Children of six and over want a robot that they build themselves and then drive. We need a kit for a two-wheeled toy robot: an armoured figure with a head, shoulders and glowing eyes, steered from our existing 2.4 GHz wrist remote. It drives forward and back, turns on the spot, plays music and dances to it. The child turns its head by hand. Switched off, it must stand on a shelf without help.

It is built with one small cross-head screwdriver, and a wrong connection must do no harm. It lives on smooth indoor floors among dust and hair. Children will hold a wheel while it drives, twist it against the drive, lean on it and drop the robot from a table. Cells are household ones that a parent can replace.

We are a toy company with a toolroom, moulding, pressing, die-casting, printing and packing halls. Our suppliers cover electronics, motors, springs, rubber, textiles, fasteners and turned parts.

| Need | Target or limit |
|---|---|
| Yearly volume | 100,000 kits |
| Size, length x width x height | at most 180 x 135 x 180 mm |
| Mass with cells | at most 450 g |
| Supply | 6 V nominal, standard AA or AAA cells |
| Play on one set of alkaline cells | at least 1 hour |
| Speed on a smooth floor, fresh cells | at least 0.3 m/s |
| Head, turned by hand | at least 40° each way |
| Wheel held or forced against the drive | no broken part, no overheating |
| Sideways push on a wheel's rim | 60 N |
| Fall to a hard floor | 0.75 m |
| Safety | EN 71-1, EN IEC 62115 |

## Design

**What a child does to the drive**

Driving on a smooth floor asks little. The hard cases are a wheel that is held, a wheel forced backwards against its running motor, and a push on the rim. With a 79 mm wheel, 60 N at the rim bends the shaft with 60 × 39.5 = 2,370 N mm. These cases size the gears and the shaft.

**Standing up with the power off**

A robot that balances on two wheels falls when switched off, so it needs a third contact. A swivelling castor swings round at every reversal and kicks the tail. I choose a fixed roller, 21 mm across, 88 mm behind the axle. It has to skid sideways in turns. With the mass centre 30 mm behind the axle, it carries about 1.3 N. At a friction of 0.3 that resists with 34 N mm; the wheels offer 2.5 N × 0.5 × 53 mm = 66 N mm.

Nothing supports the front, so the heavy cells go low and behind the axle. They weigh 92 of about 385 g. In the chest, 15 mm ahead of the axle, they would move the mass centre 15 mm forward, at worst onto the axle. In the belly, 48 mm behind it, they leave an estimated 15 to 30 mm in hand.

**AA cells, and who can reach them**

Four cells in series give 6 V. Play draws about 0.7 A. AAA cells yield roughly 0.5 Ah at that drain, which misses the hour; AA cells yield about 1.2 Ah.

The cells lie side by side in an ABS box. A 1 mm step beside each plus plate keeps the flat end of a reversed cell off the contact. The lid has two tabs behind and one captive M2.5 screw in a brass insert. A resettable fuse, 0.9 A hold and 1.8 A trip, is soldered straight to the plus contact, so a short between any two wires runs through it.

**Ninety to one beside each wheel**

Turning on the spot needs a motor for each wheel. I take brushed 130-size motors: 10,000 rpm, 3 mN m at stall, with a thermal protector inside. Laid end to end across the body, two of them with shafts and tabs take 77 mm, more than the 74 mm or so between its walls at the axle. Laid lengthwise, with a crown gear to turn the corner, they leave 25 mm between the gear covers for wires.

A worm would save stages, but it locks, and a child who twists the wheel would load its teeth directly. Instead the train is 8:24, 10:30, 10:32 and 9:28, or 89.6:1, and it can be driven backwards. That gives 112 rpm and 0.46 m/s without load. Even at 0.04 N m on the wheel, more than a hard wheel can pass to the floor, the motor gives 0.8 of its 3 mN m, speed falls by 27 %, and 0.34 m/s remains. At stall the wheel gets 0.003 × 89.6 × 0.55 = 0.15 N m. A hard wheel slips at about 0.03.

Forced backwards, the losses add: 0.003 × 89.6 / 0.55 = 0.49 N m. On the output wheel's 8.4 mm pitch radius that is 58 N. Over 6 mm at module 0.6, with a form factor of 0.29, it makes 56 MPa, and acetal bears 65. Module 0.5 with the same teeth would see 80. But a motor turned backwards resists with more than its stall torque: from about 18 rpm at the wheel, the teeth pass 65 MPa. This stays open: the last stage needs a slip clutch, which isn't in the model yet.

The output shaft is 8 mm acetal with flats 6.8 apart. Less the screw's hole, its section modulus there is about 45 mm³, so the 60 N push bends it to 53 MPa. The shaft runs straight in the PA6 case, and a sleeve on the body backs it up near the wheel.

**Two shells that hold everything**

A front-and-back split would either cut through the shaft sleeves or need mould slides for them, so the body splits left and right. Each shell has a ring for its gear unit's nose, a cradle for the motor and one screw. Two props on each gear cover face those of the other unit with 0.1 mm between them, so the closed shells trap both. Four screws go in from the right. Ribs also hold the battery box, board, switch and tail fork.

**A head that turns and lights up**

The shells close round a 26 mm neck journal. A rubber peg presses on its flange with about 4 N. At 15 mm radius and a friction of 0.85 that holds the head with 50 N mm. A nose on the flange meets a rib in each shell at 45°. The light's leads pass through the 22.4 mm bore.

The head is a face cover, a helmet and a back. One blue polycarbonate lens serves the eye slit and three helmet windows, with two LEDs behind it.

**Making 100,000 of each**

At this volume every plastic piece is injection moulded. The shells, face cover, helmet, head back, wheels, fork, battery box and lid are ABS, for its surface and toughness. Roller and gears are acetal, except the crown gear in PA6. The shells have nominal 2 mm walls, draft from the seam and rounded loaded corners. The wheel's tread runs along the axle, so it draws without slides. Battery contacts are stamped from 0.25 mm phosphor bronze and nickel-plated. Both circuit boards are reflowed; the main board's sockets have pins that pass through it and are soldered afterwards.

Motors, pins, screws, springs, speaker, switch and connectors are bought.

**Wires that a child can plug in**

Five pairs of leads reach the main board. Battery, speaker and light each have a plug that fits only its own socket. The two motor plugs fit each other's socket; swapping them only confuses the steering. Speaker and right motor have long leads in loops, so they can be plugged in while the halves lie side by side.

**Order of assembly, and getting back in**

The factory closes the gear units. The left shell takes its rubber peg, gear unit, battery box, board, switch, tail and finished head. The right half, with speaker and gear unit, is laid beside it, plugged in and closed. Wheels, cells and lid follow. A wheel comes off with one screw. To open the body, the right wheel comes off first, because it covers the low front screw.

**Check against the brief**

| Target | Verdict |
|---|---|
| 100,000 a year | met: moulded, stamped, reflowed or bought pieces |
| Size | met: about 157 x 119 x 161 mm |
| 450 g | met by estimate: 385 g |
| 6 V | met: four AA cells |
| 1 hour of play | to be tested: 1.2 Ah / 0.7 A gives 1.7 h |
| 0.3 m/s | to be tested: 0.34 m/s calculated under load |
| Head 40° | met: 45° each way |
| Stands switched off | met by estimate: mass centre between axle and roller |
| Held or forced wheel | open: teeth at 56 of 65 MPa, but overloaded by a quick twist until the last stage is changed; the protector must open in time, to be tested |
| 60 N on the rim | to be tested: shaft at 53 of 65 MPa, without the notch at its flats; hub and bearings not proven; all three must be calculated first |
| Fall from 0.75 m | to be tested |
| EN 71-1, EN IEC 62115 | to be tested |
| One screwdriver | to be tested: one tip must suit 2.3, 2.5 and 3 mm screws |
| Harmless wrong connection | met: only the motor plugs interchange |
| Turning on the spot | to be tested: 66 N mm offered against 34 |
| Wrist remote, music, dance | not shown: the software is still to be written, and the remote's protocol to be asked for |

Trade-offs remain. A hard stop or a hard start in reverse can pitch the robot forward, so the controller must let the motors coast and ease them into reverse. The fork clears the floor by only 3 mm and will catch on carpet. The shaft bearings have no seals against dust and hair, which the brief expects: the 0.5 mm gap between hub and sleeve still needs a guard ring. The ribs beside the neck stay thick, because the draw cannot core them, and may show sink marks.

design.py (build123d, millimetres) builds the pieces and their assembly, and ends with product, the parts list, where each made piece names the folder of its shop programs. Its other words: bodies: what moves as one, the first standing still; joins: how the copies of a body hold; joints: a tree, each at 0 in the pose drawn; holds_by: the pair that keeps a setting, or hand, or load; flexible: thin and springy; stops: copies that meet at the end of a range; couples: gears, screws, belts and cables; rolls: how it runs on the floor; cables: drawn only; order: each copy with the way it comes from, and how far; show: about six seconds of the product at work; along: threaded on before the wire is fixed; yearly: how many are made in a year; spec: the ratings, loads, sizes and flows of such a product; drives: what moves each axis. Part 1 of 3:

FILE: design.py
"""Two-wheeled toy robot kit"V.01": moulded shells and head, two gear units, four AA cells, radio board."""

from bisect import bisect
from functools import cache
from itertools import accumulate
from math import acos, atan2, copysign, cos, degrees, hypot, pi, prod, radians, sin, sqrt, tan

from build123d import *


# The robot looks toward -y, +x is its left, and the origin lies on the floor under the axle.
DRAFT = 1.0
SLOPE = tan(radians(DRAFT))
EASE = 0.6 * SLOPE  # the draft of ribs, bosses and holes
PLAY = 0.15  # between mouldings that locate each other
ROOT_R, SHELL_R, FORK_R = 0.7, 1, 0.5  # in the inside corners of wheel and roller, of the shells, and of the fork
LEAD, PIN_LEAD = 0.7, 0.3  # lead-ins of pockets, and of bores and pins

# Axes
WHEEL_D = 79
AXLE_Z = WHEEL_D / 2
WHEEL_TURN = {1: 35, -1: -16}  # where the raised sectors stand, left and right
ROLLER_D, ROLLER_W, ROLLER_Y, ROLLER_TURN = 21, 18.4, 88.3, 20
ROLLER_Z = ROLLER_D / 2
NECK_Y = 6
HEAD_TURN, HEAD_SWING = -10.5, 45  # the head is turned by hand

# Kit screws
SCREW_D, SCREW_PILOT, SCREW_CLEAR = 2.3, 1.85, 2.5
SCREW_L, SHORT_SCREW_L = 8, 6
BOSS_D, WELL_D, WELL_FLOOR, TUBE_D, SPIGOT = 4.6, 4.6, 1.5, 6.8, 1
WHEEL_SCREW_D, WHEEL_SCREW_L, WHEEL_PILOT, WHEEL_CLEAR = 3, 10, 2.5, 3.2

# Body. Rows: station, half width, low, high, widest line, fullness of the low and of the high side
WALL, LIP_H, SEAM = 2.0, 1.2, 0.02
COWL = [  # along y: the yoke, which runs on into the hump of the back and down to the tail. Last in each row: its crown
    (-38, 42.1, 36, 102.1, 66, 4, 5.2, -0.09), (-16, 42.2, 33, 102.1, 66, 4, 5, -0.1), (-2, 42.3, 30, 102.1, 66, 4, 4.7, -0.12),
    (12, 42.5, 27, 102.3, 65, 4, 4.4, -0.13), (22, 42.5, 25, 102.3, 64, 4, 4.5, -0.06), (31, 42.5, 23, 100.6, 62, 4, 5.2, 0.04),
    (39, 42.4, 21.5, 96.9, 59, 4, 5.5, 0.1), (47, 42.2, 20, 91.2, 55, 4, 5.5, 0.13), (60, 40.5, 18.5, 80.6, 48, 4, 5, 0.13),
    (70, 37.8, 17.5, 71.8, 42, 4, 4.6, 0.13), (80, 34.1, 17, 62.4, 37, 4, 4.2, 0.13), (90, 29.2, 17.5, 53, 33, 3.6, 3.6, 0.13),
    (98, 23.3, 19.5, 45.7, 31, 3.2, 3, 0.13), (104, 16.4, 22, 39.8, 30.3, 2.8, 2.6, 0.13), (108.5, 9, 25.4, 34.8, 30, 2.4, 2.3, 0.13),
    (110.5, 2, 28.8, 31.2, 30, 2.2, 2.2, 0.13)]
YOKE = [  # the flats that trim it: a point on each, and the angles by which it is turned aside and tilted up
    ((0, -15.5, 102.6), 0, 68),  # slope from the neck to the chest
    ((18.5, -33.3, 88.5), 9, 31),  # front, which carries the clasps
    ((29.5, 0, 102.5), 90, 56),  # chamfer down to the shoulder plate
    ((38.6, -30.2, 88.5), 55, 19)]  # corner
YOKE_X, YOKE_Z, YOKE_BLEND = 40.6, 86.5, 3  # it ends at the flank and on the chest
COWL_EDGE = [(1.2, 115), (1.2, 57), (38.2, 57), (46.2, 42)]  # y, z: where the hump steps down to the tub
COWL_SKIRT = [COWL_EDGE[-1], (54.5, 37), (67.5, 31.7), (81, 28), (95, 25.6), (116, 23.6)]
TUB = [  # along z: tub, waist and trunk
    (18, 35.6, -33.2, 101.3, 15, 3, 2.8), (21, 37.9, -34.4, 103.1, 15, 3, 2.8), (24, 38.9, -34.9, 103.7, 15, 3, 2.8),
    (30, 39, -35.1, 102.6, 15, 3, 2.92), (40, 39.1, -35.3, 93, 15, 3.1, 2.9), (56, 40, -35.5, 74, 15, 4, 2.9),
    (68, 40.9, -35.5, 60, 15, 5.2, 2.9), (80, 41.3, -33.5, 47, 15, 7, 2.9), (88, 41, -30, 39, 15, 7, 2.9),
    (95, 39.5, -22, 31, 15, 7, 2.9)]
BELLY_Z, BELLY_R, DECK_Z = 21.3, 220, 101.8  # the rear of the belly is crowned
SUMP = [(-60, 21.1), (10.5, 21.1), (34.5, 27.1), (34.5, 40), (-60, 40)]  # y, z: its flat front, which runs up into the crown
SEAM_LEAN = 1.5  # the shells rise toward their seam by this angle
BODY_SCREWS = [(18, 89.6, 18.5), (-24.5, 83.8, 17.5), (98, 30.5, 2), (-22.5, 27.6, 11)]  # y, z, x at which the bosses meet
PILOT_L = 2 * SCREW_L  # the pilots core the left shell's short bosses nearly down to the wall
TAIL_WEB = [(97, 27.3), (102.4, 27.3), (102.4, 29.2), (97, 29.2)]  # ties the rear boss to the skirt

# Chest and shoulders: side profiles (y, z) at stations across the body
BREASTPLATE = [
    (-2, [(-22, 99.5), (-27.5, 98.2), (-42.7, 92), (-46.4, 88.6), (-45.8, 65.3), (-41.8, 59.5), (-40.4, 39.5), (-28, 39.5)]),
    (10, [(-22, 99.4), (-27.3, 98), (-42.2, 91.7), (-45.9, 88.3), (-45.3, 65.6), (-41.3, 59.8), (-39.9, 39.8), (-28, 39.8)]),
    (13, [(-22, 95), (-25, 96.4), (-31, 91), (-34.5, 87), (-36.5, 66), (-34, 60), (-32.5, 40.1), (-28, 40.1)])]
CHEST_ROOM = [(-3, [(14, 78), (14, 100.5), (-15, 100.5), (-26.7, 96.2), (-32.3, 88), (-32.3, 78)]),
              (27, [(13.5, 78.5), (13.5, 100), (-14.8, 100), (-25.2, 95.8), (-29.6, 87.7), (-29.6, 78.5)]),
              (32.5, [(12.7, 78.8), (12.7, 98), (-18, 98), (-24.4, 95.5), (-28.2, 87.5), (-28.2, 78.8)]),
              (37, [(12, 79), (12, 95), (-20, 95), (-22.8, 94.2), (-26.5, 87.4), (-26.5, 79)])]
BREAST_ROOM = [(-3, [(-22, 94), (-27, 95.8), (-41.7, 90.2), (-44.2, 87.8), (-43.6, 67.4), (-37.3, 67), (-37, 42), (-28, 42)]),
               (8.6, [(-22, 93.7), (-26.6, 95.4), (-40.8, 89.8), (-43.2, 87.4), (-42.6, 67.7), (-36.8, 67.3), (-36.5, 42.3), (-28, 42.3)]),
               (10.8, [(-22, 93), (-25, 94.3), (-30, 89.5), (-33.5, 86), (-34.5, 68), (-32.6, 67.6), (-32, 42.6), (-28, 42.6)])]
STRUT_ROOM = [(-3, [(-33, 59.5), (-36.2, 65), (-36.2, 69), (-29, 69), (-29, 59.5)]), (12, [(-33, 61), (-35.9, 65.6), (-35.9, 68.8), (-29, 68.8), (-29, 61)]),
              (22, [(-31.5, 65), (-33.4, 67.4), (-33.4, 68.7), (-29, 68.7), (-29, 65)])]  # behind the strut under each pectoral plate
COLLAR = [  # along the rib: inner x, outer x, crest (y, z), foot (y, z)
    (17.5, 21.5, (17.4, 101), (14.5, 98)), (17.5, 21.5, (12.6, 104.7), (11.3, 100.5)), (17.3, 21.3, (-16.5, 104.6), (-15.5, 100.5)),
    (15, 18.8, (-29, 99.3), (-26.3, 95.6)), (14, 17.8, (-34.2, 92.3), (-30.1, 91)), (13.9, 17.6, (-35.2, 88.6), (-31.4, 88.6))]
CLASPS = [(17, 24, 0.5), (24, 34, 0)]  # from x, to x, extra height
PECTORAL = [(13, 87.3), (39.6, 87.3), (40, 78), (28, 68.8), (13, 67.2)]  # x, z of its face
PECTORAL_FOOT = [(11.5, 89.5), (41.5, 89), (41.8, 76.5), (29, 66.6), (11.5, 65)]
PECTORAL_ROOT = [(11.5, 89.3), (37.9, 88.8), (38.6, 76.7), (29, 66.9), (11.5, 65.3)]  # where it runs into the flank
PECTORAL_Y, PECTORAL_SWEEP, PECTORAL_RAKE = -41.6, 0.22, 0.1
PECTORAL_ROOM = ([(-3, 87.3), (38.6, 86.6), (39, 77.2), (28, 68.9), (-3, 67.6)], [(-3, 87.5), (35.6, 86.8), (36.2, 77.2), (26, 68.7), (-3, 67.4)])
LOUVRES = [(84.4, 36.5, 34), (80.8, 35, 32.5), (77.2, 33, 29.5), (73.6, 28, 22)]  # top z, outer x at top and foot
LOUVRE_X, LOUVRE_H, LOUVRE_DEEP = 16.8, 3.3, 1.2
WING = [(22, [(-32.8, 82.8), (-17.5, 101.6), (13.2, 101.6), (34.6, 92.8), (32.9, 89.1), (12, 97.5), (-15.3, 97.5), (-29.9, 80.6)]),
        (58, [(-32.1, 82.2), (-16.5, 99.7), (12.5, 99.7), (34, 91), (33.4, 89.7), (12, 98), (-15.6, 98), (-30.9, 81.2)])]
WING_PLAN = [(23, -26), (38.8, -30), (39.8, -33.5), (55.3, -16.3), (57.6, 12), (40.9, 32.5), (23, 32.5)]
ARMOUR_BLEND, WING_BLEND, WING_BEND = 1, 0.6, 6
WING_PADS = [(51, 12.5, 101.2), (46.5, 8.5, 101.9)]  # outer x, half length, top z
SHOULDER = [(-26, 86), (-15.8, 98.5), (12.2, 98.5), (30, 91.4), (30, 86)]  # y, z: the flank runs straight up to the shoulder plate
SHOULDER_X, SHOULDER_ROOM = 40.7, [(-21, 87.6), (-21, 91.5), (-16.5, 96.9), (-12.5, 98.7), (12.3, 98.7), (28.2, 92.1), (28.2, 87.6)]
FLANK_FRAME = [(2.4, 82), (4.4, 82), (4.4, 88.5), (8.6, 93), (25, 93), (12, 98.3), (2.4, 98.3)]
ABDOMEN = [(10, 68), (31.3, 68), (25.9, 53), (21.3, 39), (10, 39)]
HIPS = [[(18.7, 53), (27, 53), (22.5, 39.5), (13.7, 39.5)], [(32.5, 56.7), (45, 56.7), (45, 41), (27.4, 41)]]
BELT = (37, 40, 1.2)  # from z, to z, height
APRON = [(-3, 38), (33, 38), (25.3, 32), (14.4, 25.3), (12.5, 22.2), (5, 19.6), (-3, 19.3)]
BELT_PLATE = [(-2, -39, 27, 36.4), (6, -38.6, 28.6, 36.4), (15, -37.3, 31.6, 36.6), (24, -33.5, 35.2, 37.6), (31, -26.6, 38.3, 39.2)]  # x, y, low z, high z
BELT_ROOM = [(-3, -37, 29, 35.4), (6, -36.5, 30.5, 35.2), (14, -35.3, 33.1, 35), (19.5, -33, 34.2, 34.9)]
BUCKLE = [(-2, 39.2), (4.2, 39.2), (5.9, 30), (3.3, 27.2), (-2, 27.1)]
SADDLE = [(0.7, [(65, 91), (47, 65), (75.5, 41.2), (97, 59.5)], 7), (1.4, [(70, 87.5), (55, 66), (74.5, 48.8), (92.5, 64.5)], 4.5)]  # height, outline (y, z), corner radius
BACK_STRIP, STRIP_TOP = [(6.3, 62), (11.8, 62), (12, 44.5), (25.4, 32.5), (25.6, 15), (20, 15), (19.8, 31), (6.4, 42.5)], 101.1  # x, y; z at which it runs out
FLANK_GROOVES = [(82.1, 84.9), (76.8, 79.5)]
FLANK_STEPS = (54.5, 51, 47.5, 44)
SOUND_SLOTS, SLOT_Y, SLOT_W = (80, 76.7, 74.5, 71.4, 69.2, 66, 63.8, 60.8), (20, 34), 1.0  # slots 1 wide for the mould's blades
SLEEVE_D, SLEEVE_X = 12, 46.5

# Head, drawn looking straight ahead
HEAD_WALL, HELMET_WALL, LENS_WALL, FACE_STEP = 2.0, 1.5, 1.2, 0.6
CHIN_Z, BRIM_END, HELMET_END = 105.3, -10, 16
HELMET = [  # its facets, each a shallow dome: a point on it, the angles by which it is turned aside and tilted up, its radius
    ((0, -36.3, 135.6), 0, -9, 50),  # front band
    ((0, -35.4, 141), 0, 33, 56),  # chamfer over the band
    ((15.6, -33.3, 135.6), 29, -4, 70),  # corner of the band
    ((12.6, -33.3, 141.4), 30, 35, 150),  # corner of the chamfer
    ((25.3, -12, 139), 69.5, 14.7, 250),  # temple
    ((21, -12, 148), 60, 46.5, 160),  # chamfer over the temple
    ((0, -12, 150.9), 0, 75.5, 125)]  # roof
HELMET_BLEND, CROWN_PANEL, CROWN_STEP = 1.2, [(12.5, -8.5), (19.5, 18)], 0.2  # x, y of one half of the raised panel on the roof
SKULL = (NECK_Y, 32.2, 100, 154.4, 135, 2.55, 4.7)  # where face and head back meet
FACE = [  # along z
    (102, 19, -16, 22, 10, 2, 2), (109, 22.6, -21, 22, 10, 2, 2), (114, 24.7, -24.4, 22, 10, 2, 2), (118.5, 26.2, -27.2, 22, 10, 2, 2),
    (125.5, 28.3, -31.1, 22, 10, 2.04, 2), (130.5, 29.3, -33, 22, 10, 2.07, 2), (136, 29.6, -33.5, 22, 10, 2.08, 2), (146, 29.6, -33.5, 22, 10, 2.08, 2)]
NAPE = [
    (3, 32.3, 99.8, 154.6, 135, 2.6, 4.7), SKULL, (16, 31.7, 101.7, 153.8, 135, 2.3, 4.7), (22, 30.1, 105.4, 152.3, 135, 2.1, 4.4),
    (26, 28.4, 109, 151.1, 135, 2.1, 4.2), (31, 25.4, 114.8, 149.3, 135, 2.2, 4), (35, 20.5, 121, 147.4, 135, 2.3, 3.5),
    (37.5, 13.5, 126.3, 143.3, 135, 2.3, 2.8), (38.6, 7, 130.8, 139.3, 135, 2.2, 2.3), (39, 2, 133.8, 136.2, 135, 2, 2)]
EAR_TOP = [(-15.7, 128.8), (5, 142.3), (6.5, 142.4), (31.5, 161.4)]  # y, z: the line on which ear and helmet meet
POD = [*EAR_TOP[:2], (6.8, 142.42), (1.5, 125.7), (17.8, 128), (NECK_Y, 118.4), (-9.5, 118.8)]  # y, z: a V that holds the fin
POD_FACE, EAR_SEAT = (34.1, 0.17, 0.09), (31.6, 0.16, 0.03)  # leaning faces: x at the seam on the widest line, its rise along y and along z
POD_POCKET, POCKET_DEEP, EAR_BLEND = (20, 28.4, 120.3, 127.3), 2.6, 0.7  # from x, to x, from z, to z
FIN_TIP, TIP_ROUND = [(37.6, 32, 157), (38.1, *EAR_TOP[-1])], 1.2
FIN = [(33.1, 4, 140.5), (31.5, 0.3, 124.8), (34.6, 17.2, 127.75), (36, 12, 137.5), *FIN_TIP]  # the corners of its four facets
FIN_NOTCH, FIN_INSIDE = (16, 133), [(27.7, 0), (28, 16), (33.8, 33)]  # y, z of the notch in its back; x, y of its inner face
EAR_SKIN, FIN_WALL, EAR_PLAY = 1.9, 1.6, 0.12  # the face cover's ear is a shell, which the head back closes from behind
STRAP = [(-0.6, 104), (-5, 119.6), (8, 119.6), (8, 104)]  # y, z: the strap under the ear
JAW = [(-40, 104.3), (-20, 109.6), (-4.5, 114.1), (0, 115.5), (0, 150), (-40, 150)]  # y, z: the face plate lies deeper than the jaw
EYE_SLIT = [(4.9, 126.5), (7.7, 124.9), (17.8, 125.2), (22.4, 130.1), (11, 129.3), (0, 129.1)]  # x, z, one half
BROW_WINDOW = [(15.4, -14), (15, -22.6), (13, -28.4), (10.8, -31.8), (6, -33), (0, -33.4)]  # x, y, one half, with its run-out behind
TEMPLE_WINDOW = [(14, 146), (4.2, 145.1), (-4, 144.3), (-11, 143.2), (-27.4, 139.6), (-26.1, 134.2), (-11.9, 133.8), (14, 133.1)]  # y, z, the same
PANE_DEEP, PANE_PLAY = 0.1, 0.12  # the panes stand in their windows
BROW_LIP, TEMPLE_LIP = 0.8, [(26.2, 132), (28.6, 146.5)]  # the helmet slides over their rear edges, which run out under a lip (x, z at y = 0)
HEAD_SCREWS = [(21.8, 147, HELMET_END), (21.8, 116.7, NECK_Y)]  # x, z, y at which the bosses meet
GATE_RIB = (1.4, 149.2)  # the helmet is gated on the end of a rib under its roof, which looks into the hollow head back: width, foot z
NAPE_PAD = (15.3, 124.9, 10.2, 1.1)  # half width, top z, depth, height
NAPE_PANEL, NAPE_HOLLOW = (16.5, 124, 147), [(21.5, 133.6), (36, 132), (36, 111), (17.5, 111)]
NAPE_HOLLOW_EDGE = [(22.5, 135), (14.5, 116), (17, 110), (50, 110), (50, 135)]  # y, z
NECK_D, JOURNAL_D, NECK_FLANGE, NECK_BORE = 30, 26, 3, 22.4
FLANGE_Z = DECK_Z - WALL - 0.3
STOP_R, STOP_D, STOP_RIB = 16.2, 3, 2.4
# A rubber peg presses on the flange with 4 N and holds the head with 50 N mm; a spin on the spot asks for 3
PEG_D, PEG_L, PEG_SQUEEZE = 4, 6, 0.7
PEG_AT, PEG_X = (NECK_Y, FLANGE_Z - PEG_D / 2 - 0.2), NECK_D / 2 - PEG_SQUEEZE + PEG_L
LIGHT_W, LIGHT_H, LIGHT_T, LIGHT_Y, LIGHT_Z = 32, 14, 1.0, -11.5, 123.5
LENS_Z, LENS_FOOT, LENS_APRON, LENS_END = 132.9, 115.5, LIGHT_Y + 0.3, 8.5
LENS_TOP = [(LENS_END, 146.6), (-14, 144.3), (-17.5, 144.3)]  # y, z: the top edge of its wings
LENS_WAY = [(26.2, 132.7), (28.9, 142.5), (28.9, 146.9)]  # x, z: the ears' inner edges let the lens pass, which goes in from behind
LIGHT_SCREW, LED_AT, LIGHT_PAD = (8, -3.5), (11, 4), (1.5, -3.5)  # from the middle of the bar
WIRE_D, COMB_Y, COMB_Z = 1.0, 0.3, 111  # a comb above the neck and a tie on it relieve the light's wires
TIE_W, TIE_T, TIE_HEAD = 2.5, 1, (4.5, 4, 3.6)

# Wheel: x is measured from the middle of the robot
TREAD_X, FACE_X, WHEEL_WALL = (48, 57.4), 58.4, 1.8
TREAD_RIBS, TREAD_DEEP = 80, 0.5
DISH_R, DISH_RINGS = (11.5, 30.5), 9
SECTOR_X, SECTOR_R, SECTOR_HALF, SECTOR_ANGLE, SECTOR_ROUND, SECTOR_BORDER = 59.5, 10.2, 5.8, 23, 3.5, 1.5
HUB_X, HUB_D, HUB_WELL_D, HUB_WEB, WHEEL_SPOKES = 47, 12, 7.2, 1.5, 8
SHAFT_D, SHAFT_FLATS, SHAFT_END, SHAFT_PLAY = 8, 6.8, 53.8, 0.12

# Tail fork: along z
FORK = [(3, 12.5, 86, 90.6, 88.3, 5, 5), (3.8, 12.9, 84.2, 92.4, 88.3, 5, 5), (6, 13.5, 81.8, 95, 88.4, 5, 5),
        (10.5, 14.3, 79.8, 97.7, 88.7, 4.6, 4), (15, 15, 79, 99.8, 89, 3.8, 3), (20, 15.5, 78.8, 101, 89.3, 3.2, 2.5), (28, 15.8, 78.6, 101.2, 89.3, 3.1, 2.45)]
FORK_GAP, FORK_TOP, FORK_FLOOR, FORK_WALL = ROLLER_W + 1.2, 26.4, 13.5, 1.5
FORK_ARCH = (13, 18.2)  # z: where the arch over the roller springs, and its crown
FORK_LUG, FORK_SHELF_X, FORK_WEB = (18.5, 4), 13.6, 1.2  # reach and half length; two webs carry each shelf to flank and roof
ROLLER_HUB, ROLLER_RIM, ROLLER_SPOKE, ROLLER_WEB = 2.5, 1.6, 1, 1.4  # radius of the hub, and the walls
ROLLER_GATE = (2.8, 1.8, 0.7)  # its gate lies in a pit where a spoke meets the hub: radius at which it lies, diameter, depth
PIN_D, PIN_BORE, GEAR_PIN_L = 2, 2.15, 16
ROLLER_PIN_D, ROLLER_PIN_L, ROLLER_PIN_HOLE, ROLLER_BORE = 2.5, 26, 2.52, 2.7  # 90 N on the roller puts 6 MPa on each cheek's hole
KNURL_D, KNURL_L, KNURL_TEETH = 2.6, 3, 12

# Gear unit, in its own frame: x from the output shaft toward the motor, z along the shaft, outward. All
GEAR_X, GEAR_TILT = 21.5, 33
MODULE, LAST_MODULE, PRESSURE, SHIFT, BACKLASH = 0.5, 0.6, 20, 0.3, 0.05
MOTOR_TEETH, CROWN_TEETH, PINION_TEETH, SECOND_TEETH, THIRD_TEETH, LAST_TEETH, OUTPUT_TEETH = 8, 24, 10, 30, 32, 9, 28
# From the output back: teeth of the wheel and of its pinion, module. A wheel that is forced against its running motor
# puts 0.49 N m on the train: 56 MPa in the teeth of the output wheel and 51 in the third, of the 65 that acetal bears.
STAGES = [(OUTPUT_TEETH, LAST_TEETH, LAST_MODULE), (THIRD_TEETH, PINION_TEETH, MODULE), (SECOND_TEETH, PINION_TEETH, MODULE)]
RATIO = CROWN_TEETH / MOTOR_TEETH * prod(teeth / pinion for teeth, pinion, _ in STAGES)  # 89.6 to 1
THIRD_ANGLE, SECOND_SIDE = 62, 1.2
SPAN = {teeth: module * (teeth + pinion) / 2 for teeth, pinion, module in STAGES}
THIRD_AT = (SPAN[OUTPUT_TEETH] * cos(radians(THIRD_ANGLE)), SPAN[OUTPUT_TEETH] * sin(radians(THIRD_ANGLE)))
SECOND_AT = (THIRD_AT[0] + sqrt(SPAN[THIRD_TEETH] ** 2 - (THIRD_AT[1] - SECOND_SIDE) ** 2), SECOND_SIDE)
CROWN_AT = (SECOND_AT[0] + sqrt(SPAN[SECOND_TEETH] ** 2 - SECOND_SIDE**2), 0)
CROWN_Z, SECOND_Z, THIRD_Z, OUTPUT_Z = (-4.25, -2.75, 0.6), (-1.2, 0.3, 3.5), (0.8, 3.3, 9.9), (3.8, 9.8)  # wheel from, pinion from, to
GEAR_HUB, GATE_R, GATE_PIT = (4, 0.3), 3.8, (2.4, 0.5)  # each gear runs on a raised hub, and has its gate in a pit
OUTPUT_WEB, OUTPUT_RIM = 2.2, 6.1
TIP_CHAMFER = 0.7  # on the facing ends of the output wheel and the second pinion, whose tips pass each other
GREASE_WELL = (2.6, 1.7)  # in the hub of the third gear
CROWN_FACE = (5.8, 7)
MOTOR_D, MOTOR_FLATS, MOTOR_L, MOTOR_SHAFT, MOTOR_NOSE, MOTOR_TAIL = 20, 15, 25, 9.5, (6, 1.6), (10, 2)  # 130-size can motor
MOTOR_X, MOTOR_TAB, MOTOR_RPM = CROWN_AT[0] + 3.6 + MOTOR_SHAFT, 7, 10000
PINION_X, PINION_L = CROWN_AT[0] + 4.4, 4.5
CASE_ROOM, CASE_WALL, CASE_WAIST, CASE_RISE = 7.6, 1.4, 7.7, 2.6  # the case rises over the last stage
CASE_H, CASE_END = CASE_ROOM + CASE_WALL, MOTOR_X + MOTOR_L + 0.1
JOURNAL, TAIL_JOURNAL, TAIL_Z, NOSE_D, NOSE_Z = 8.4, 4.5, (-7.4, -4), 11.2, 14
# Each pin, where it is pressed in the case: place, and the floor of its hole. The loaded third pin sits 3.5 deep, and 3 in the cover.
GEAR_PINS, PIN_BOSS, PIN_PRESS, PIN_SPARE = [(THIRD_AT, 13.6), (SECOND_AT, 8.6), (CROWN_AT, 8.6)], 4.2, 0.05, 0.5
PIN_FREE = 0.35  # what the cover allows for the scatter between the pins
CASE_SCREW_D, CASE_SCREW_L, CASE_LUGS, LUG_T = 2, 6, [(27.5, -11.6), (-7.6, 10.8)], 1.8
MOUNT_AT, MOUNT_T, MOUNT_ROOT, CRADLE_AT = (-13.8, 0), 3, 10, 57
PROPS, PROP_D, PROP_PLAY = (0, 50), 6.4, 0.05  # two hollow props on each cover meet those of the other unit, so the shells clamp both

# Battery bay for four AA cells (IEC R6, 14.5 x 50.5 at most). All
CELL_D, CELL_L, CELL_PITCH = 14.3, 50.3, 14.6
BAY_X, BAY_Y, BAY_L, BAY_DEEP, BAY_WALL, BAY_END, BAY_ROOT = 29.4, 48.4, 53, 14, 1.3, 1.5, 0.65
BAY_Z = BELLY_Z + 4.8  # where the box stands on the crowned belly
CELL_Z = BAY_Z + BAY_DEEP - CELL_D / 2 - 0.2
LANES = [CELL_PITCH * (1.5 - k) for k in range(4)]
BAY_TOP = BAY_Z + BAY_DEEP + BAY_WALL
BAY_SCREW, BAY_LUG_X = (68, BAY_TOP + 3.6), (22, 24)  # y, z: a forked lug on the box is screwed to the left shell
LID_X = BAY_X + 0.8  # the lid's edges ride on the rims of the box, so that its tabs can't sink between the cells
LID_STEP, LID_T, LID_EAR, LID_TAB = 0.3, 1.6, (4.6, 5.6), (11.6, 17.6)  # the ear: half width and reach; the two tabs: from x, to x
TAB_RAMP, NAIL_NOTCH = (2.1, 1.2), (8, 2)  # the ramp over each tab: its height at mouth and end
LID_SCREW_Y, LID_SCREW_Z, LID_POST_D, LID_WELL_D = BAY_Y - BAY_L / 2 - 6.2, BELLY_Z + 2.4, 8.2, 5.4
LID_SCREW_D, LID_SCREW_L, LID_SCREW_HEAD, LID_SCREW_WAIST = 2.5, 6, (5, 2.1), (1.9, 2.8)  # captive, as EN IEC 62115 asks
KEEPER_D, KEEPER_BORE, KEEPER_T, KEEPER_Z = 4.5, 2.1, 0.5, BAY_Z - 1  # its thread is driven once through a nylon washer, which is pressed into the lid
INSERT_D, INSERT_L = 3.5, 4  # M2.5 brass insert
STRIP, STRIP_R, CONTACT_Z = 0.25, 0.5, BAY_Z + 0.3
PLATE_W, PLATE_H, PLATE_LEG, CLIP_W, CLIP_LEG, CLIP_GAP, CLIP_PINCH = 8.4, 8.4, 9.8, 5, 6, 0.1, 1
BARB_ANGLE, BARB_L, LEDGE = 65, 0.26, 0.5  # the clip's tip snaps over a ledge on the outside of its wall
PLATE_FACE = STRIP + (CELL_Z - BAY_Z) * EASE  # from the end of the bay
SPRING_WIRE, SPRING_D, SPRING_FREE = 0.5, (7.5, 3.2), 6  # 1.3 N/mm: 3.5 N on the shortest cell, 5.2 N on the longest
SPRING_L = BAY_L - 2 * PLATE_FACE - CELL_L
GUARD = 1  # a step over each plus plate keeps the flat end of a reversed cell off it
FUSE_D, FUSE_T, FUSE_PITCH, FUSE_WIRE, FUSE_LEGS, FUSE_CRANK = 7.4, 3, 5.1, 0.5, (10, 6), 1.5  # soldered straight to the plus contact

BOARD_W, BOARD_L, BOARD_T, BOARD_Y, BOARD_Z = 45, 35, 1.6, -12.5, 64.5
# JST wire-to-board series: pitch; housing beyond the end pins, before and behind them; its height, and that with the plug; hole
SERIES = {"ZH": (1.5, 1.5, 2.2, 1.3, 4.5, 5.6, 0.73), "PH": (2, 1.95, 2.8, 1.7, 6, 8, 0.75), "XH": (2.5, 2.45, 3.4, 2.35, 7, 9.8, 1)}
# x on the board, series, pins. Only the two motors' plugs fit each other's socket; the light's leaves its middle pin empty.
SOCKETS = {"right motor": (-16, "PH", 2), "speaker": (-9, "ZH", 2), "battery": (-1.2, "XH", 2), "light": (8, "PH", 3), "left motor": (16, "PH", 2)}
SOCKET_Y, AERIAL_AT = 13, (-17, -14)
SPEAKER_D, SPEAKER_H, SPEAKER_AT = 28, 5, (27, 70)
FOAM_D, FOAM_T, FOAM_SQUEEZE = 14, 2, 0.65  # between its magnet and the gear case
SPEAKER_X = GEAR_X + CASE_H + FOAM_T - FOAM_SQUEEZE + SPEAKER_H
SWITCH_AT, SWITCH_TILT = (75.1, 64.1), -43
SWITCH_W, SWITCH_L, SWITCH_H, SWITCH_TRAVEL, KNOB, KNOB_H = 6.7, 12.7, 6.4, 2.2, 3.9, 5  # SS-12D10
SWITCH_PITCH, SWITCH_PIN = 4.7, 5  # its middle and rear pins are wired, so it is on with the slider toward the tail


# ---------------------------------------------------------------- shaping


def even(rows, count):
    """Rows at even steps, on smooth curves through the given ones."""
    steps = [hypot(b[0] - a[0], max(abs(v - u) for u, v in zip(a[1:4], b[1:4]))) for a, b in zip(rows, rows[1:])]
    rates = [[(v - u) / h for u, v in zip(a, b)] for a, b, h in zip(rows, rows[1:], steps)]
    slopes = [rates[0], *([2 * p * q / (p + q) if p * q > 0 else 0 for p, q in zip(a, b)] for a, b in zip(rates, rates[1:])), rates[-1]]
    run, out = [0, *accumulate(steps)], []
    for i in range(count):
        s = run[-1] * i / (count - 1)
        k = min(bisect(run, s), len(steps)) - 1
        t, h = (s - run[k]) / steps[k], steps[k]
        out.append([(1 + 2 * t) * (1 - t) ** 2 * a + t * (1 - t) ** 2 * h * p + t * t * (3 - 2 * t) * b + t * t * (t - 1) * h * q
                    for a, b, p, q in zip(rows[k], rows[k + 1], slopes[k], slopes[k + 1])])
    return out


def inset_rows(rows, inset, count, fine=6):
    """The rows of the surface that lies inset inside the given one."""
    rows = even(rows, (count - 1) * fine + 1)
    near = [(rows[max(k - 1, 0)], rows[min(k + 1, len(rows) - 1)]) for k in range(len(rows))]
    curves = []
    for column, out in ((1, 1), (2, -1), (3, 1)):
        angles = [atan2(b[column] - a[column], b[0] - a[0]) for a, b in near]
        curves.append([(r[0] + out * inset * sin(t), r[column] - out * inset * cos(t)) for r, t in zip(rows, angles)])

    def read(curve, station):
        k = min(max(bisect(curve, (station,)), 1), len(curve) - 1)
        (s0, v0), (s1, v1) = curve[k - 1], curve[k]
        return v0 + (v1 - v0) * (station - s0) / (s1 - s0)

    first, last = max(c[0][0] for c in curves), min(c[-1][0] for c in curves)
    means = [sum(c[k][0] for c in curves) / 3 for k in range(len(rows))]
    stations = [first + (m - means[0]) * (last - first) / (means[-1] - means[0]) for m in means]
    return [(s, *(read(c, s) for c in curves), *r[4:]) for s, r in list(zip(stations, rows))[::fine]]


def arch(row, lean, crown, count=24):
    """Points (x, v) of half a section, from its high end round to its low end. A row may end in a crown of its own."""
    _, half, low, high, mid, n_low, n_high, crown = (*row, crown)[:8]
    fine = []
    for k in range(401):
        t = pi * k / 400
        reach, n, bow = (high - mid, n_high, crown) if k < 200 else (mid - low, n_low, 0)
        x = half * abs(sin(t)) ** (2 / n) if 0 < k < 400 else 0
        reach -= min(lean * half, 0.2 * reach) * x / half + min(bow * half, 0.25 * reach) * (x / half) ** 2
        fine.append((x, mid + reach * copysign(abs(cos(t)) ** (2 / n), cos(t))))
    run = [0, *accumulate(hypot(b[0] - a[0], b[1] - a[1]) for a, b in zip(fine, fine[1:]))]
    points = []
    for k in range(count + 1):
        s = run[-1] * k / count
        i = min(bisect(run, s), 400) - 1
        f = (s - run[i]) / (run[i + 1] - run[i])
        points.append(tuple(a + (b - a) * f for a, b in zip(fine[i], fine[i + 1])))
    return points, run[-1] / count


def sculpt(rows, along, inset=0.0, half=False, crown=0.0, sections=22):
    """A smooth solid through rows along "y" or "z", symmetric about x = 0. A half has draft from its seam and runs 2.5 past it."""
    lean, wires = tan(radians(SEAM_LEAN)) * half, []
    for row in inset_rows(rows, inset, sections):
        at = (lambda x, v: Vector(x, row[0], v)) if along == "y" else (lambda x, v: Vector(x, v, row[0]))
        points, step = arch(row, lean, crown, 32 if half else 16)
        if half:
            ways = [at(way * step, -lean * step) - at(0, 0) for way in (1, -1)]
            curve = Edge.make_spline([at(x - 1.5 * (1 - x / row[1]), v) for x, v in points], ways, parameters=list(range(len(points))), scale=False)
            corners = [curve @ 1, at(-2.5, points[-1][1]), at(-2.5, points[0][1]), curve @ 0]
            wires.append(Wire([curve, *(Edge.make_line(a, b) for a, b in zip(corners, corners[1:]))]))
        else:
            ring = [at(x, v) for x, v in points[:0:-1]] + [at(-x, v) for x, v in points[:-1]]
            wires.append(Wire([Edge.make_spline(ring, periodic=True, parameters=list(range(len(ring) + 1)))]))
    return Solid.make_loft(wires)


def faceted(sections):
    """A solid with straight flanks between polygons of points."""
    return Solid.make_loft([Wire.make_polygon(points) for points in sections], ruled=True)


def across(stations):
    """A faceted solid through side profiles (y, z) at stations along x."""
    return faceted([[(x, y, z) for y, z in profile] for x, profile in stations])


def prism(points, along, start, end):
    """A polygon drawn out along an axis. Its points are (y, z) along "x", (x, z) along "y" and (x, y) along "z"."""
    k = "xyz".index(along)
    face = Face(Wire.make_polygon([(*p[:k], start, *p[k:]) for p in points]))
    return Solid.extrude(face, [(end - start) * (i == k) for i in range(3)])


def block(x0, x1, y0, y1, z0, z1):
    """A box between two corners."""
    return prism([(x0, y0), (x1, y0), (x1, y1), (x0, y1)], "z", z0, z1)


def post(along, at, start, end, d, d_end=None):
    """A round post or hole along an axis, d across at start; it narrows toward end by its draft unless d_end is given."""
    k = "xyz".index(along)
    d_end = d - abs(end - start) * 2 * EASE if d_end is None else d_end
    plane = Plane((*at[:k], start, *at[k:]), z_dir=[copysign(1, end - start) * (i == k) for i in range(3)])
    if abs(d - d_end) < 1e-6:
        return Solid.make_cylinder(d / 2, abs(end - start), plane)
    return Solid.make_cone(d / 2, d_end / 2, abs(end - start), plane)


def fin(points, along, start, end, lean=EASE):
    """A convex rib or pocket drawn out along an axis, which narrows from start to end."""
    k, by = "xyz".index(along), abs(end - start) * lean
    return faceted([[(*p[:k], start, *p[k:]) for p in points], [(*p[:k], end, *p[k:]) for p in shrunk(points, by)]])


def socket_hole(along, at, mouth, floor, d, d_floor=None, lead=PIN_LEAD):
    """A round hole with a lead-in at its mouth."""
    way = copysign(1, floor - mouth)
    return post(along, at, mouth - way * 0.1, floor, d, d_floor) + post(along, at, mouth - way * 0.1, mouth + way * (lead + 0.1), d + 2 * lead + 0.2, d - 0.2)


def funnel(points, mouth, floor, lead=LEAD):
    """A pocket along x, with the given outline (y, z) at its floor and a lead-in at its mouth."""
    section = lambda x, flare: [(x, y, z) for y, z in shrunk(points, -flare - (floor - x) * EASE)]
    return faceted([section(mouth - 0.05, lead), section(mouth + 1.5 * lead, 0), section(floor, 0)])


def shrunk(points, by):
    """A polygon with each side moved in."""
    sides = list(zip(points, points[1:] + points[:1]))
    turn = copysign(1, sum(a[0] * b[1] - b[0] * a[1] for a, b in sides))
    normals = [Vector(a[1] - b[1], b[0] - a[0]).normalized() * turn for a, b in sides]
    shifts = [(m + n) * (by / (1 + m.dot(n))) for m, n in zip(normals[-1:] + normals, normals)]
    return [(p[0] + s.X, p[1] + s.Y) for p, s in zip(points, shifts)]


def oblong(u0, u1, v0, v1):
    """The corners of a rectangle."""
    return [(u0, v0), (u1, v0), (u1, v1), (u0, v1)]


def both_ways(half):
    """A polygon from its half on +x."""
    return half + [(-x, v) for x, v in reversed(half) if x]


def facet(at, turn, tilt):
    """The plane of a facet that looks forward, tilted up and then turned aside."""
    return Plane(at, x_dir=Vector(1, 0, 0).rotate(Axis.Z, turn), z_dir=Vector(0, -1, 0).rotate(Axis.X, -tilt).rotate(Axis.Z, turn))


def pair(solid):
    """A feature and its mirror image."""
    return [solid, solid.mirror(Plane.YZ)]


# ---------------------------------------------------------------- body shells


@cache
def cowl(inset=0.0):
    return sculpt(COWL, "y", inset, half=True, sections=28)


@cache
def tub(inset=0.0):
    return sculpt(TUB, "z", inset, half=True)


@cache
def cowl_zone(inset=0.0):
    """All that lies above and behind the hump's stepped edge."""
    with BuildPart() as zone:
        with BuildSketch(Plane(origin=(-3, 0.8 * inset, inset), x_dir=(0, 1, 0), z_dir=(1, 0, 0))):
            with BuildLine():
                Spline(*COWL_SKIRT)
                Polyline(COWL_SKIRT[-1], (COWL_SKIRT[-1][0], COWL_EDGE[0][1]), *COWL_EDGE)
            make_face()
        extrude(amount=50, dir=(1, SLOPE, 1.5 * SLOPE))
    return zone.part


def belly(inset=0.0):
    """All that lies above the crowned underside of the left half, which has draft from the seam on."""
    return post("y", (-BELLY_R * SLOPE, BELLY_Z + BELLY_R), -60, 120, 2 * (BELLY_R - inset), 2 * (BELLY_R - inset))


def belly_z(x, inset=0.0):
    return BELLY_Z + BELLY_R - sqrt((BELLY_R - inset) ** 2 - (x + BELLY_R * SLOPE) ** 2)


def underside(inset=0.0):
    """All that lies above the belly and its flat front."""
    return belly(inset) + across([(x, [(y, z + inset + x * SLOPE) for y, z in SUMP]) for x in (-3, 50)])


def trunk(inset=0.0):
    """Tub and trunk, as far as the hump doesn't cover them."""
    return (tub(inset) & underside(inset)) - cowl_zone(8)


def chest_y(x, z):
    """Where the face of a pectoral plate lies."""
    return PECTORAL_Y + PECTORAL_SWEEP * x + PECTORAL_RAKE * (z - 77)


def on_chest(points, depth):
    return [(x, chest_y(x, z) + depth, z) for x, z in points]


def saddle(height, outline, radius):
    """One step of the raised panel across the back."""
    with BuildPart() as step:
        for x, grow in ((-3, 1.2), (46, -0.4)):
            with BuildSketch(Plane.YZ.offset(x)) as sketch:
                Polygon(*shrunk(outline, -grow), align=None)
                fillet(sketch.vertices(), radius + grow)
        loft(ruled=True)
        add(cowl(-height), mode=Mode.INTERSECT)
    return step.part


@cache
def waist():
    """Tub and trunk with abdomen plate, hip recesses, belt and apron."""
    with BuildPart() as body:
        add(trunk())
        add(tub(-1.1) & prism(ABDOMEN, "y", -45, -20))
        add([prism(hip, "y", -45, -21.8) - tub(floor) for hip, floor in zip(HIPS, (-0.3, 0.6))], mode=Mode.SUBTRACT)
        add(tub(-0.8) & prism(APRON, "y", -45, -29))
        add(tub(-BELT[2]) & fin(oblong(-45, 54, *BELT[:2]), "x", -3, 45))
        add([fin(oblong(26, 50, z, z + 1.3), "x", 44, 34) - tub(0.5) for z in FLANK_STEPS], mode=Mode.SUBTRACT)
        add(post("x", (0, AXLE_Z), 37, SLEEVE_X, SLEEVE_D + 0.2))
    return body.part


def yoke_trim():
    """What the yoke's flats leave standing, with blends between them."""
    with BuildPart() as trim:
        add(block(-4, 48, -50, 120, 0, 110))
        for flat in YOKE:
            split(bisect_by=facet(*flat), keep=Keep.BOTTOM)
        fillet(trim.edges() - trim.faces().filter_by(lambda f: max(map(abs, f.normal_at())) > 0.999).edges(), YOKE_BLEND)
    return trim.part


@cache
def hump():
    """The yoke, and the sloping back with its saddle, strips and grooves."""
    with BuildPart() as back:
        add(cowl() & (cowl_zone() + block(-3, YOKE_X, -40, COWL_EDGE[0][0] + 3, YOKE_Z, 110)) & yoke_trim())
        add(cowl(-0.5) & prism(BACK_STRIP, "z", 70, STRIP_TOP))
        for step in SADDLE:
            add(saddle(*step))
        grooves = [fin(oblong(5, 21, low, high), "x", 44, 36) for low, high in FLANK_GROOVES]
        add([groove - cowl(0.6) for groove in grooves], mode=Mode.SUBTRACT)
        add(cowl(-0.5) & block(36, 45, FLANK_FRAME[0][0], FLANK_FRAME[1][0], 64, FLANK_FRAME[2][1]))
    return back.part


def breastplate():
    """The raised middle of the chest, with blended edges round its front."""
    plate = across(BREASTPLATE)
    (flank, outline), top = BREASTPLATE[1], BREASTPLATE[1][1][1][0]
    return plate.fillet(ARMOUR_BLEND, [e for e in plate.edges() if e.bounding_box().max.Y < top + 1 and e.center().Z > outline[-1][1] + 0.5 and 0 < e.center().X < flank + 0.5])


def pectoral():
    """A plate of the chest, with a blend round its face."""
    plate = faceted([[(x, -23.5, z) for x, z in PECTORAL_ROOT], [(x, -28 - x * SLOPE, z) for x, z in shrunk(PECTORAL_FOOT, -0.2)], on_chest(PECTORAL_FOOT, 1.8), on_chest(PECTORAL, 0)])
    return plate.fillet(1.5 * ARMOUR_BLEND, plate.faces().sort_by(Axis((0, 0, 0), (PECTORAL_SWEEP, -1, PECTORAL_RAKE)))[-1].edges())


def collar():
    """The rib beside the neck, with a rounded crest."""
    bar = faceted([[(inner, *crest), (outer, *crest), (outer + 0.9, *foot), (inner - 0.7, *foot)] for inner, outer, crest, foot in COLLAR])
    on_crest = lambda v: any(hypot(v.Y - y, v.Z - z) < 0.01 for _, _, (y, z), _ in COLLAR)
    return bar.fillet(ARMOUR_BLEND, [e for e in bar.edges() if all(map(on_crest, e.vertices())) and abs((e % 0.5).X) < 0.9])


def wing():
    """The shoulder plate, bent down at both ends, with a rounded rim."""
    with BuildPart() as plate:
        for x, profile in WING:
            with BuildSketch(Plane.YZ.offset(x)) as section:
                Polygon(*profile, align=None)
                fillet(section.vertices().sort_by(Axis.Y)[-4:], WING_BEND)
        loft(ruled=True)
        with BuildSketch(Plane.XY.offset(70)) as plan:
            Polygon(*WING_PLAN, align=None)
            fillet(plan.vertices().sort_by(Axis.X)[-3:], 4)
        extrude(amount=40, mode=Mode.INTERSECT)
        rim = [f for f in plate.faces() if abs(f.normal_at().Z) < 1e-6 and f.center().X > SHOULDER_X]
        fillet([e for f in rim for e in f.edges() if abs((e % 0.5).Z) < 0.95], WING_BLEND)
    return plate.part

@cache
def armour():
    """Chest, collar and shoulder plate."""
    with BuildPart() as chest:
        add([breastplate(), pectoral()])
        add(faceted([[(12, -38.6, 66), (16.5, -37.6, 66), (16.5, -34, 66), (12, -34, 66)], [(12.4, -36, 57), (13.2, -35.9, 57), (13.2, -34, 57), (12.4, -34, 57)]]))
        slats = [([(LOUVRE_X, top), (outer, top)], [(foot, top - LOUVRE_H), (LOUVRE_X, top - LOUVRE_H)]) for top, outer, foot in LOUVRES]
        add([faceted([on_chest(edge + heel, -1), on_chest(edge, LOUVRE_DEEP) + on_chest(heel, 0.15)]) for edge, heel in slats], mode=Mode.SUBTRACT)
        # belly panel and the notch in the breastplate's edge
        add(faceted([[(-3, -48, 65), (8.4, -48, 65), (8.4, -48, 44), (-3, -48, 44)],
                     [(-3, -39.8, 64.8), (8.1, -39.4, 64.8), (8.1, -38.8, 44.2), (-3, -39.2, 44.2)]]), mode=Mode.SUBTRACT)
        add(block(7, 12, -48, -44, 70.8, 73.2), mode=Mode.SUBTRACT)
        add(collar())
        for start, end, extra in CLASPS:
            clasp = lambda y: [(y + 5.5, 95.9), (y + 2.6 - extra, 95.7), (y + 0.4 - extra, 94.2), (y - extra, 91.9), (y + 3, 91.4)]
            add(across([(x, clasp(-34.6 + 0.145 * x)) for x in (start, end)]))
        # belt plate and buckle
        add(across([(x, [(y + 4.5, low - 0.8), (y + 0.6, low), (y, high - 0.3), (y + 4.5, high + 1.6)]) for x, y, low, high in BELT_PLATE]))
        add(faceted([[(x, y, z) for x, z in shrunk(BUCKLE, by)] for y, by in ((-34, -0.5), (-40, 0), (-41.3, 1.4))]))
        # shoulder plate with its two pads, and the flank and frame under it
        add(wing())
        add([prism(SHOULDER, "x", 30, SHOULDER_X), prism(FLANK_FRAME, "x", 39, SHOULDER_X + 0.7)])
        for reach, length, top in WING_PADS:
            outline = [(27, -length), (reach - 3, -length), (reach, 3 - length), (reach, length - 5), (reach - 3, length - 2), (27, length - 2)]
            add(fin(outline, "z", top - 1.6, top, 1.2))
    return chest.part


@cache
def body_skin():
    """The outside of the left half of the body, as a solid."""
    with BuildPart() as skin:
        add([waist(), hump(), armour()])
        add(post("z", (0, NECK_Y), 110, DECK_Z - 0.05, NECK_D + 2.4, NECK_D + 1.4), mode=Mode.SUBTRACT)
        split(bisect_by=Plane.YZ.offset(SEAM))
    return skin.part


def on_back(points):
    """Side profile (y, z) of points given along the sloping back and out of it, from the switch."""
    c, s = cos(radians(SWITCH_TILT)), sin(radians(SWITCH_TILT))
    return [(SWITCH_AT[0] + u * c - n * s, SWITCH_AT[1] + u * s + n * c) for u, n in points]


def on_unit(points):
    """Side profile (y, z) of points given in the left gear unit's frame."""
    c, s = cos(radians(GEAR_TILT)), sin(radians(GEAR_TILT))
    return [(u * c - v * s, AXLE_Z + u * s + v * c) for u, v in points]


def rib(points, tip):
    """A rib that stands on the flank and reaches in to x = tip, where it has the given outline."""
    return fin(points, "x", tip, 43, -EASE)


def boss(at, tip, d):
    """A round boss on the flank, d across at x = tip."""
    return Solid.make_cone(d / 2, d / 2 + (43 - tip) * EASE, 43 - tip, Plane((tip, *at), x_dir=(0, 0, -1), z_dir=(1, 0, 0)))


def trunk_room():
    """The hollow of tub and trunk, rounded where the floor meets the wall."""
    with BuildPart() as room:
        add(tub(WALL) & underside(WALL))
        fillet([e for e in room.edges() if (e @ 0.5).X > 25 and (e @ 0.5).Z < AXLE_Z], SHELL_R)
        add(cowl_zone(8), mode=Mode.SUBTRACT)
    return room.part


def shoulder_room():
    """The hollow under the left shoulder plate, rounded at the flank."""
    with BuildPart() as room:
        add(fin(SHOULDER_ROOM, "x", SHOULDER_X - WALL - 0.1, -3, -EASE))
        fillet(room.edges().group_by(Axis.X)[-1], SHELL_R)
    return room.part


def shell_hollow():
    """The hollow of the left half of the body, which follows the armour at the thickness of the wall."""
    (face, root), ceiling = PECTORAL_ROOM, DECK_Z - WALL
    with BuildPart() as hollow:
        add([across(CHEST_ROOM), across(BREAST_ROOM), faceted([on_chest(face, 2.8), [(x, -24, z) for x, z in root]])])
        add([trunk_room(), cowl(WALL) & cowl_zone(WALL), shoulder_room()])
        add([across([(-3, oblong(-38.8, -30, 29.2, 37.4)), (3, oblong(-38.4, -30, 29.8, 37.2))]), across(STRUT_ROOM),
             across([(-3, oblong(-34.7, -30, 34, 43)), (10, oblong(-34, -30, 34.2, 42.8))])])
        add(across([(x, [(y, low), (y, high), (y + 4.5, high + 1.6), (y + 4.5, low - 0.8)]) for x, y, low, high in BELT_ROOM]))
        add(prism([(-4, ceiling + 0.05), (45, ceiling - 0.5), (45, 110), (-4, 110)], "y", -30, 45), mode=Mode.SUBTRACT)
    return hollow.part


def unit_seats():
    """For a gear unit: a ring for its nose, a boss for its screw, a cradle for its motor."""
    case, hug = GEAR_X + CASE_H, MOTOR_D / 2 + CASE_WALL + 0.3
    ring = case + CASE_RISE + 0.2
    return [boss((0, AXLE_Z), ring, NOSE_D + 2.6) - socket_hole("x", (0, AXLE_Z), ring, GEAR_X + NOSE_Z + 0.5, NOSE_D + 0.15, lead=0.4),
            boss(on_unit([MOUNT_AT])[0], GEAR_X + MOUNT_T, BOSS_D),
            rib(on_unit(oblong(CRADLE_AT - 0.6, CRADLE_AT + 0.6, -hug - 2, hug + 2)), case - 4) - funnel(on_unit(oblong(50, 64, -hug, hug)), case - 4, case + PROP_PLAY)]


def bay_seats():
    """For the battery box: two hooks over it, and a seat with a kerb under each corner."""
    end, side, hook, kerb = BAY_L / 2 + BAY_END + 0.2, BAY_X + BAY_WALL + 0.2, BAY_X - 2.5, 25.5
    hooks = [rib(oblong(y - 0.6, y + 0.6, 22, BAY_TOP + 3), hook) - funnel(oblong(0, 90, 19, BAY_TOP + 0.15), hook, side, 1) for y in (BAY_Y - 9, BAY_Y + 13)]
    way_in = funnel(oblong(BAY_Y - end, BAY_Y + end, BAY_Z, 50), kerb, side, 0.6)
    return hooks + [rib(oblong(BAY_Y + way * (BAY_L / 2 + 0.4), BAY_Y + way * (end + 1.2), 22, BAY_Z + 1.5), kerb) - way_in for way in (1, -1)]


def board_seats():
    """For the board: a channel that takes its rear edge almost to the seam, a rail along its front edge, and two notched ribs."""
    edge, front, rear = BOARD_W / 2, BOARD_Y - BOARD_L / 2 - 0.2, BOARD_Y + BOARD_L / 2 + 0.2
    low, high = BOARD_Z, BOARD_Z + BOARD_T + 0.2
    slot = lambda mouth: funnel(oblong(front, rear, low, high), mouth, edge + 0.25)
    return [rib(oblong(rear - 1.6, rear + 1.3, low - 1.4, high + 1.4), 2) - slot(2) - fin(oblong(front, rear, low, high), "x", edge, 44),
            across([(x, oblong(front - 7, y, low + 0.3 - x * EASE / 2, high - 0.5 + x * EASE / 2)) for x, y in ((11.5, front - LEAD - 0.1), (12.5, front - 0.1), (34, front + 0.1))]),
            *(rib(oblong(BOARD_Y + v - 0.6, BOARD_Y + v + 0.6, low - 2.5, high + 2.3), edge - 2) - slot(edge - 2) for v in (-10, 6))]


def tail_seats():
    """Two rails for the switch."""
    half, lug = SWITCH_L / 2, FORK_LUG[1]
    pocket = funnel(on_back(oblong(-half - PLAY, half + PLAY, -SWITCH_H - PLAY, 4)), SEAM, SWITCH_W / 2 + PLAY, 0.5)
    rails = [rib(on_back(oblong(way * (half - 0.8), way * (half + 1.3), -SWITCH_H - 1.5, 2)), SEAM) - pocket for way in (1, -1)]
    shelf = rib(oblong(ROLLER_Y - lug - 0.5, ROLLER_Y + lug + 0.5, FORK_TOP, FORK_TOP + 2), FORK_SHELF_X) - funnel(oblong(70, 110, 15, FORK_TOP + 0.05), FORK_SHELF_X, 30, 0.6)
    webs = [rib(oblong(y - FORK_WEB / 2, y + FORK_WEB / 2, FORK_TOP + 1.5, 58), FORK_SHELF_X) for y in (ROLLER_Y - lug + 1, ROLLER_Y + lug - 1)]
    return [*rails, shelf, *webs]


@cache
def body_room():
    """The hollow of the left half of the body, with the ribs that both shells have. All"""
    stop = radians(HEAD_SWING)
    y = NECK_Y + STOP_R * cos(stop)
    head_stop = rib(oblong(y - STOP_RIB / 2, y + STOP_RIB / 2, FLANGE_Z - NECK_FLANGE - 0.2, DECK_Z), STOP_R * sin(stop) + STOP_D / 2)
    with BuildPart() as room:
        add(shell_hollow())
        add([*unit_seats(), *bay_seats(), *board_seats(), *tail_seats(), head_stop], mode=Mode.SUBTRACT)
    return room.part


def shell_bosses(side):
    """Screw bosses and the peg's socket in the left shell."""
    y, z, x = BODY_SCREWS[-1]
    web = rib(oblong(y - 0.8, y + 0.8, 22, z - 1.8), x + 1.5 if side > 0 else SEAM)  # ties the lowest one to the belly
    if side > 0:
        return [boss((y, z), x, BOSS_D) for y, z, x in BODY_SCREWS] + [web, rib(TAIL_WEB, BODY_SCREWS[2][2] + 1.5), boss(PEG_AT, NECK_D / 2 + 0.8, PEG_D + 2.6), boss(BAY_SCREW, BAY_LUG_X[1], BOSS_D)]
    seat = boss(SPEAKER_AT, SPEAKER_X - 2.5, SPEAKER_D + 2.6) - socket_hole("x", SPEAKER_AT, SPEAKER_X - 2.5, SPEAKER_X, SPEAKER_D + 0.25, lead=0.4)
    return [boss((y, z), -x - SPIGOT, TUBE_D) for y, z, x in BODY_SCREWS] + [seat - post("x", SPEAKER_AT, 30, 44, SPEAKER_D - 1.6), web]


@cache
def shell_room(side):
    return body_room().cut(*shell_bosses(side))


@cache
def seam_step(side):
    """The left shell's lip, or the right shell's rebate for it: above and below the switch, along the belly, and down the chest."""
    inset, more = WALL / 2 + 0.05 * side, 0.3 * (side < 0)
    span = (-LIP_H, 0.5) if side > 0 else (-1, LIP_H + 0.2)
    back = [cowl(inset) & prism(on_back(oblong(start - more, end + more, -16, 8)), "x", *span) for start, end in ((-58, -9), (9, 33))]
    chest = prism(shrunk(BREAST_ROOM[0][1], inset - WALL + 0.2), "x", *span) & block(*span, -50, -30 + more, 44 - more, 100)
    return [*back, chest, trunk(inset) & block(*span, -17 - more, 6 + more, 15, 26)]


def seam_openings():
    """The openings in the seam: for neck, switch, battery lid with its nail notch, and fork."""
    rim, slot, journal = BELLY_Z - 1, (KNOB + SWITCH_TRAVEL) / 2 + 0.4, JOURNAL_D + 2 * PLAY
    (wide, long), ear = NAIL_NOTCH, LID_SCREW_Y - LID_EAR[1]
    nail = both_ways([(0, ear - long - 0.2), (wide / 2 - 0.6, ear - long - 0.1), (wide / 2, ear - long + 0.5), (wide / 2, ear + 2)])
    return [socket_hole("z", (0, NECK_Y), DECK_Z - WALL - 0.2, DECK_Z + 0.5, journal, journal, 0.6),
            prism(on_back(oblong(-slot, slot, -0.5, 4.5)), "x", -3, KNOB / 2 + 0.3),
            prism(lid_outline(PLAY), "z", rim, BAY_Z + 0.1) + prism(nail, "z", rim, BAY_Z), fork_hole(rim, BAY_Z)]


def shell_notches(side):
    """Openings and blind holes, which the core forms. The sleeve's mouth backs up the wheel's shaft."""
    pilot = lambda at, tip, end: post("x", at, tip - 0.2, end, SCREW_PILOT)
    out = [*seam_openings(), pilot(on_unit([MOUNT_AT])[0], GEAR_X + MOUNT_T, 34.5), post("x", (0, AXLE_Z), GEAR_X + NOSE_Z, SLEEVE_X, JOURNAL + 0.4)]
    if side > 0:
        out.append(post("x", PEG_AT, NECK_D / 2, PEG_X, PEG_D + 0.4) + post("x", PEG_AT, PEG_X - 1, PEG_X + 17, PEG_D - 1.1))
        return [*out, pilot(BAY_SCREW, BAY_LUG_X[1], 35.5), *(pilot((y, z), x, x + PILOT_L) for y, z, x in BODY_SCREWS)]
    sockets = [socket_hole("x", (y, z), -x - SPIGOT, -x, BOSS_D + 0.2, BOSS_D + 0.2, 0.45) for y, z, x in BODY_SCREWS]
    return out + sockets + seam_step(-1)


def screw_well(along, at, seat, mouth):
    """The well in which a screw's head sits, and the hole through its floor."""
    way = copysign(1, mouth - seat)
    return post(along, at, seat, mouth, WELL_D, WELL_D + abs(mouth - seat) * 2 * EASE) + post(along, at, seat + way, seat - way * WELL_FLOOR, SCREW_CLEAR + 0.2, SCREW_CLEAR)


def shell_wells(side):
    """Holes from the outside of the right shell, which the cavity forms."""
    wells = [screw_well("x", (y, z), WELL_FLOOR - x, 51) for y, z, x in BODY_SCREWS]
    slots = [fin(oblong(*SLOT_Y, z - SLOT_W / 2, z + SLOT_W / 2), "x", 39.6, 44, -EASE) for z in SOUND_SLOTS]
    return wells + slots if side < 0 else []


def make_left_shell():
    with BuildPart() as shell:
        add([body_skin(), *seam_step(1)])
        add(shell_room(1), mode=Mode.SUBTRACT)
        add(shell_notches(1), mode=Mode.SUBTRACT)
    return shell.part


def make_right_shell():
    with BuildPart() as shell:
        add(body_skin())
        add(shell_room(-1), mode=Mode.SUBTRACT)
        add([tube & block(-20, 5, -50, 120, 0, 120) for tube in shell_bosses(-1)[:len(BODY_SCREWS)]])
        add(shell_notches(-1) + shell_wells(-1), mode=Mode.SUBTRACT)
        mirror(about=Plane.YZ, mode=Mode.REPLACE)
    return shell.part


# ---------------------------------------------------------------- head


def dome(at, turn, tilt, radius, inset=0.0):
    """The ball of which a facet of the helmet is a part."""
    plane = facet(at, turn, tilt).offset(-radius)
    return Plane(plane.origin, x_dir=-plane.z_dir, z_dir=plane.x_dir) * Solid.make_sphere(radius - inset)


@cache
def helmet(inset=0.0):
    """A block trimmed to the helmet's facets."""
    with BuildPart() as trimmed:
        add(block(-40, 40, -40, HELMET_END + 3, 124, 160))
        for at, turn, tilt, radius in HELMET:
            for side in (1, -1)[:1 + bool(turn)]:
                add(dome((side * at[0], *at[1:]), side * turn, tilt, radius, inset), mode=Mode.INTERSECT)
    return trimmed.part


@cache
def face(inset=0.0):
    return sculpt(FACE, "z", inset)


@cache
def nape(inset=0.0):
    return sculpt(NAPE, "y", inset, crown=0.05)


def strap(inset=0.0):
    """The straps under the ears, which carry the section of the skull forward."""
    y, half, low, high, *rest = SKULL
    rows = [(y + run, half + run * SLOPE, low - run * SLOPE, high + run * SLOPE, *rest) for run in (-15, 3)]
    return sculpt(rows, "y", inset) & prism([(u + inset, z + inset * (z > CHIN_Z)) for u, z in STRAP], "x", -40, 40) & above_chin(inset)


def ear_z(y):
    """The height of the ears' top face."""
    k = min(max(bisect(EAR_TOP, (y,)), 1), len(EAR_TOP) - 1)
    (y0, z0), (y1, z1) = EAR_TOP[k - 1:k + 1]
    return z0 + (y - y0) * (z1 - z0) / (y1 - y0)


def ear_line(start, end, lift=0.0):
    """The ears' top face (y, z) between two stations."""
    return [(y, ear_z(y) + lift) for y in (start, *(y for y, _ in EAR_TOP[1:-1] if start < y < end), end)]


def helmet_zone(lift=0.0):
    """All that lies above the brim and the ears, as far back as the helmet reaches."""
    front = BRIM_END - 45
    return prism([(front, ear_z(BRIM_END) + lift - 45 * EASE), *ear_line(BRIM_END, HELMET_END, lift), (HELMET_END, 180), (front, 180)], "x", -60, 60)


def above_chin(lift=0.0):
    """All that lies above the flat underside of the head."""
    z = CHIN_Z + lift
    return prism([(NECK_Y - 50, z + 50 * SLOPE), (NECK_Y, z), (NECK_Y + 50, z + 50 * SLOPE), (NECK_Y + 50, 170), (NECK_Y - 50, 170)], "x", -45, 45)


def outboard(leaning, by=0.0, outline=oblong(-30, 50, 70, 180)):
    """All that lies outside a leaning face of the left ear."""
    x, sweep, lean = leaning
    return faceted([[(x + by + sweep * (y - NECK_Y) + lean * (z - SKULL[4]), y, z) for y, z in outline], [(70, y, z) for y, z in outline]])
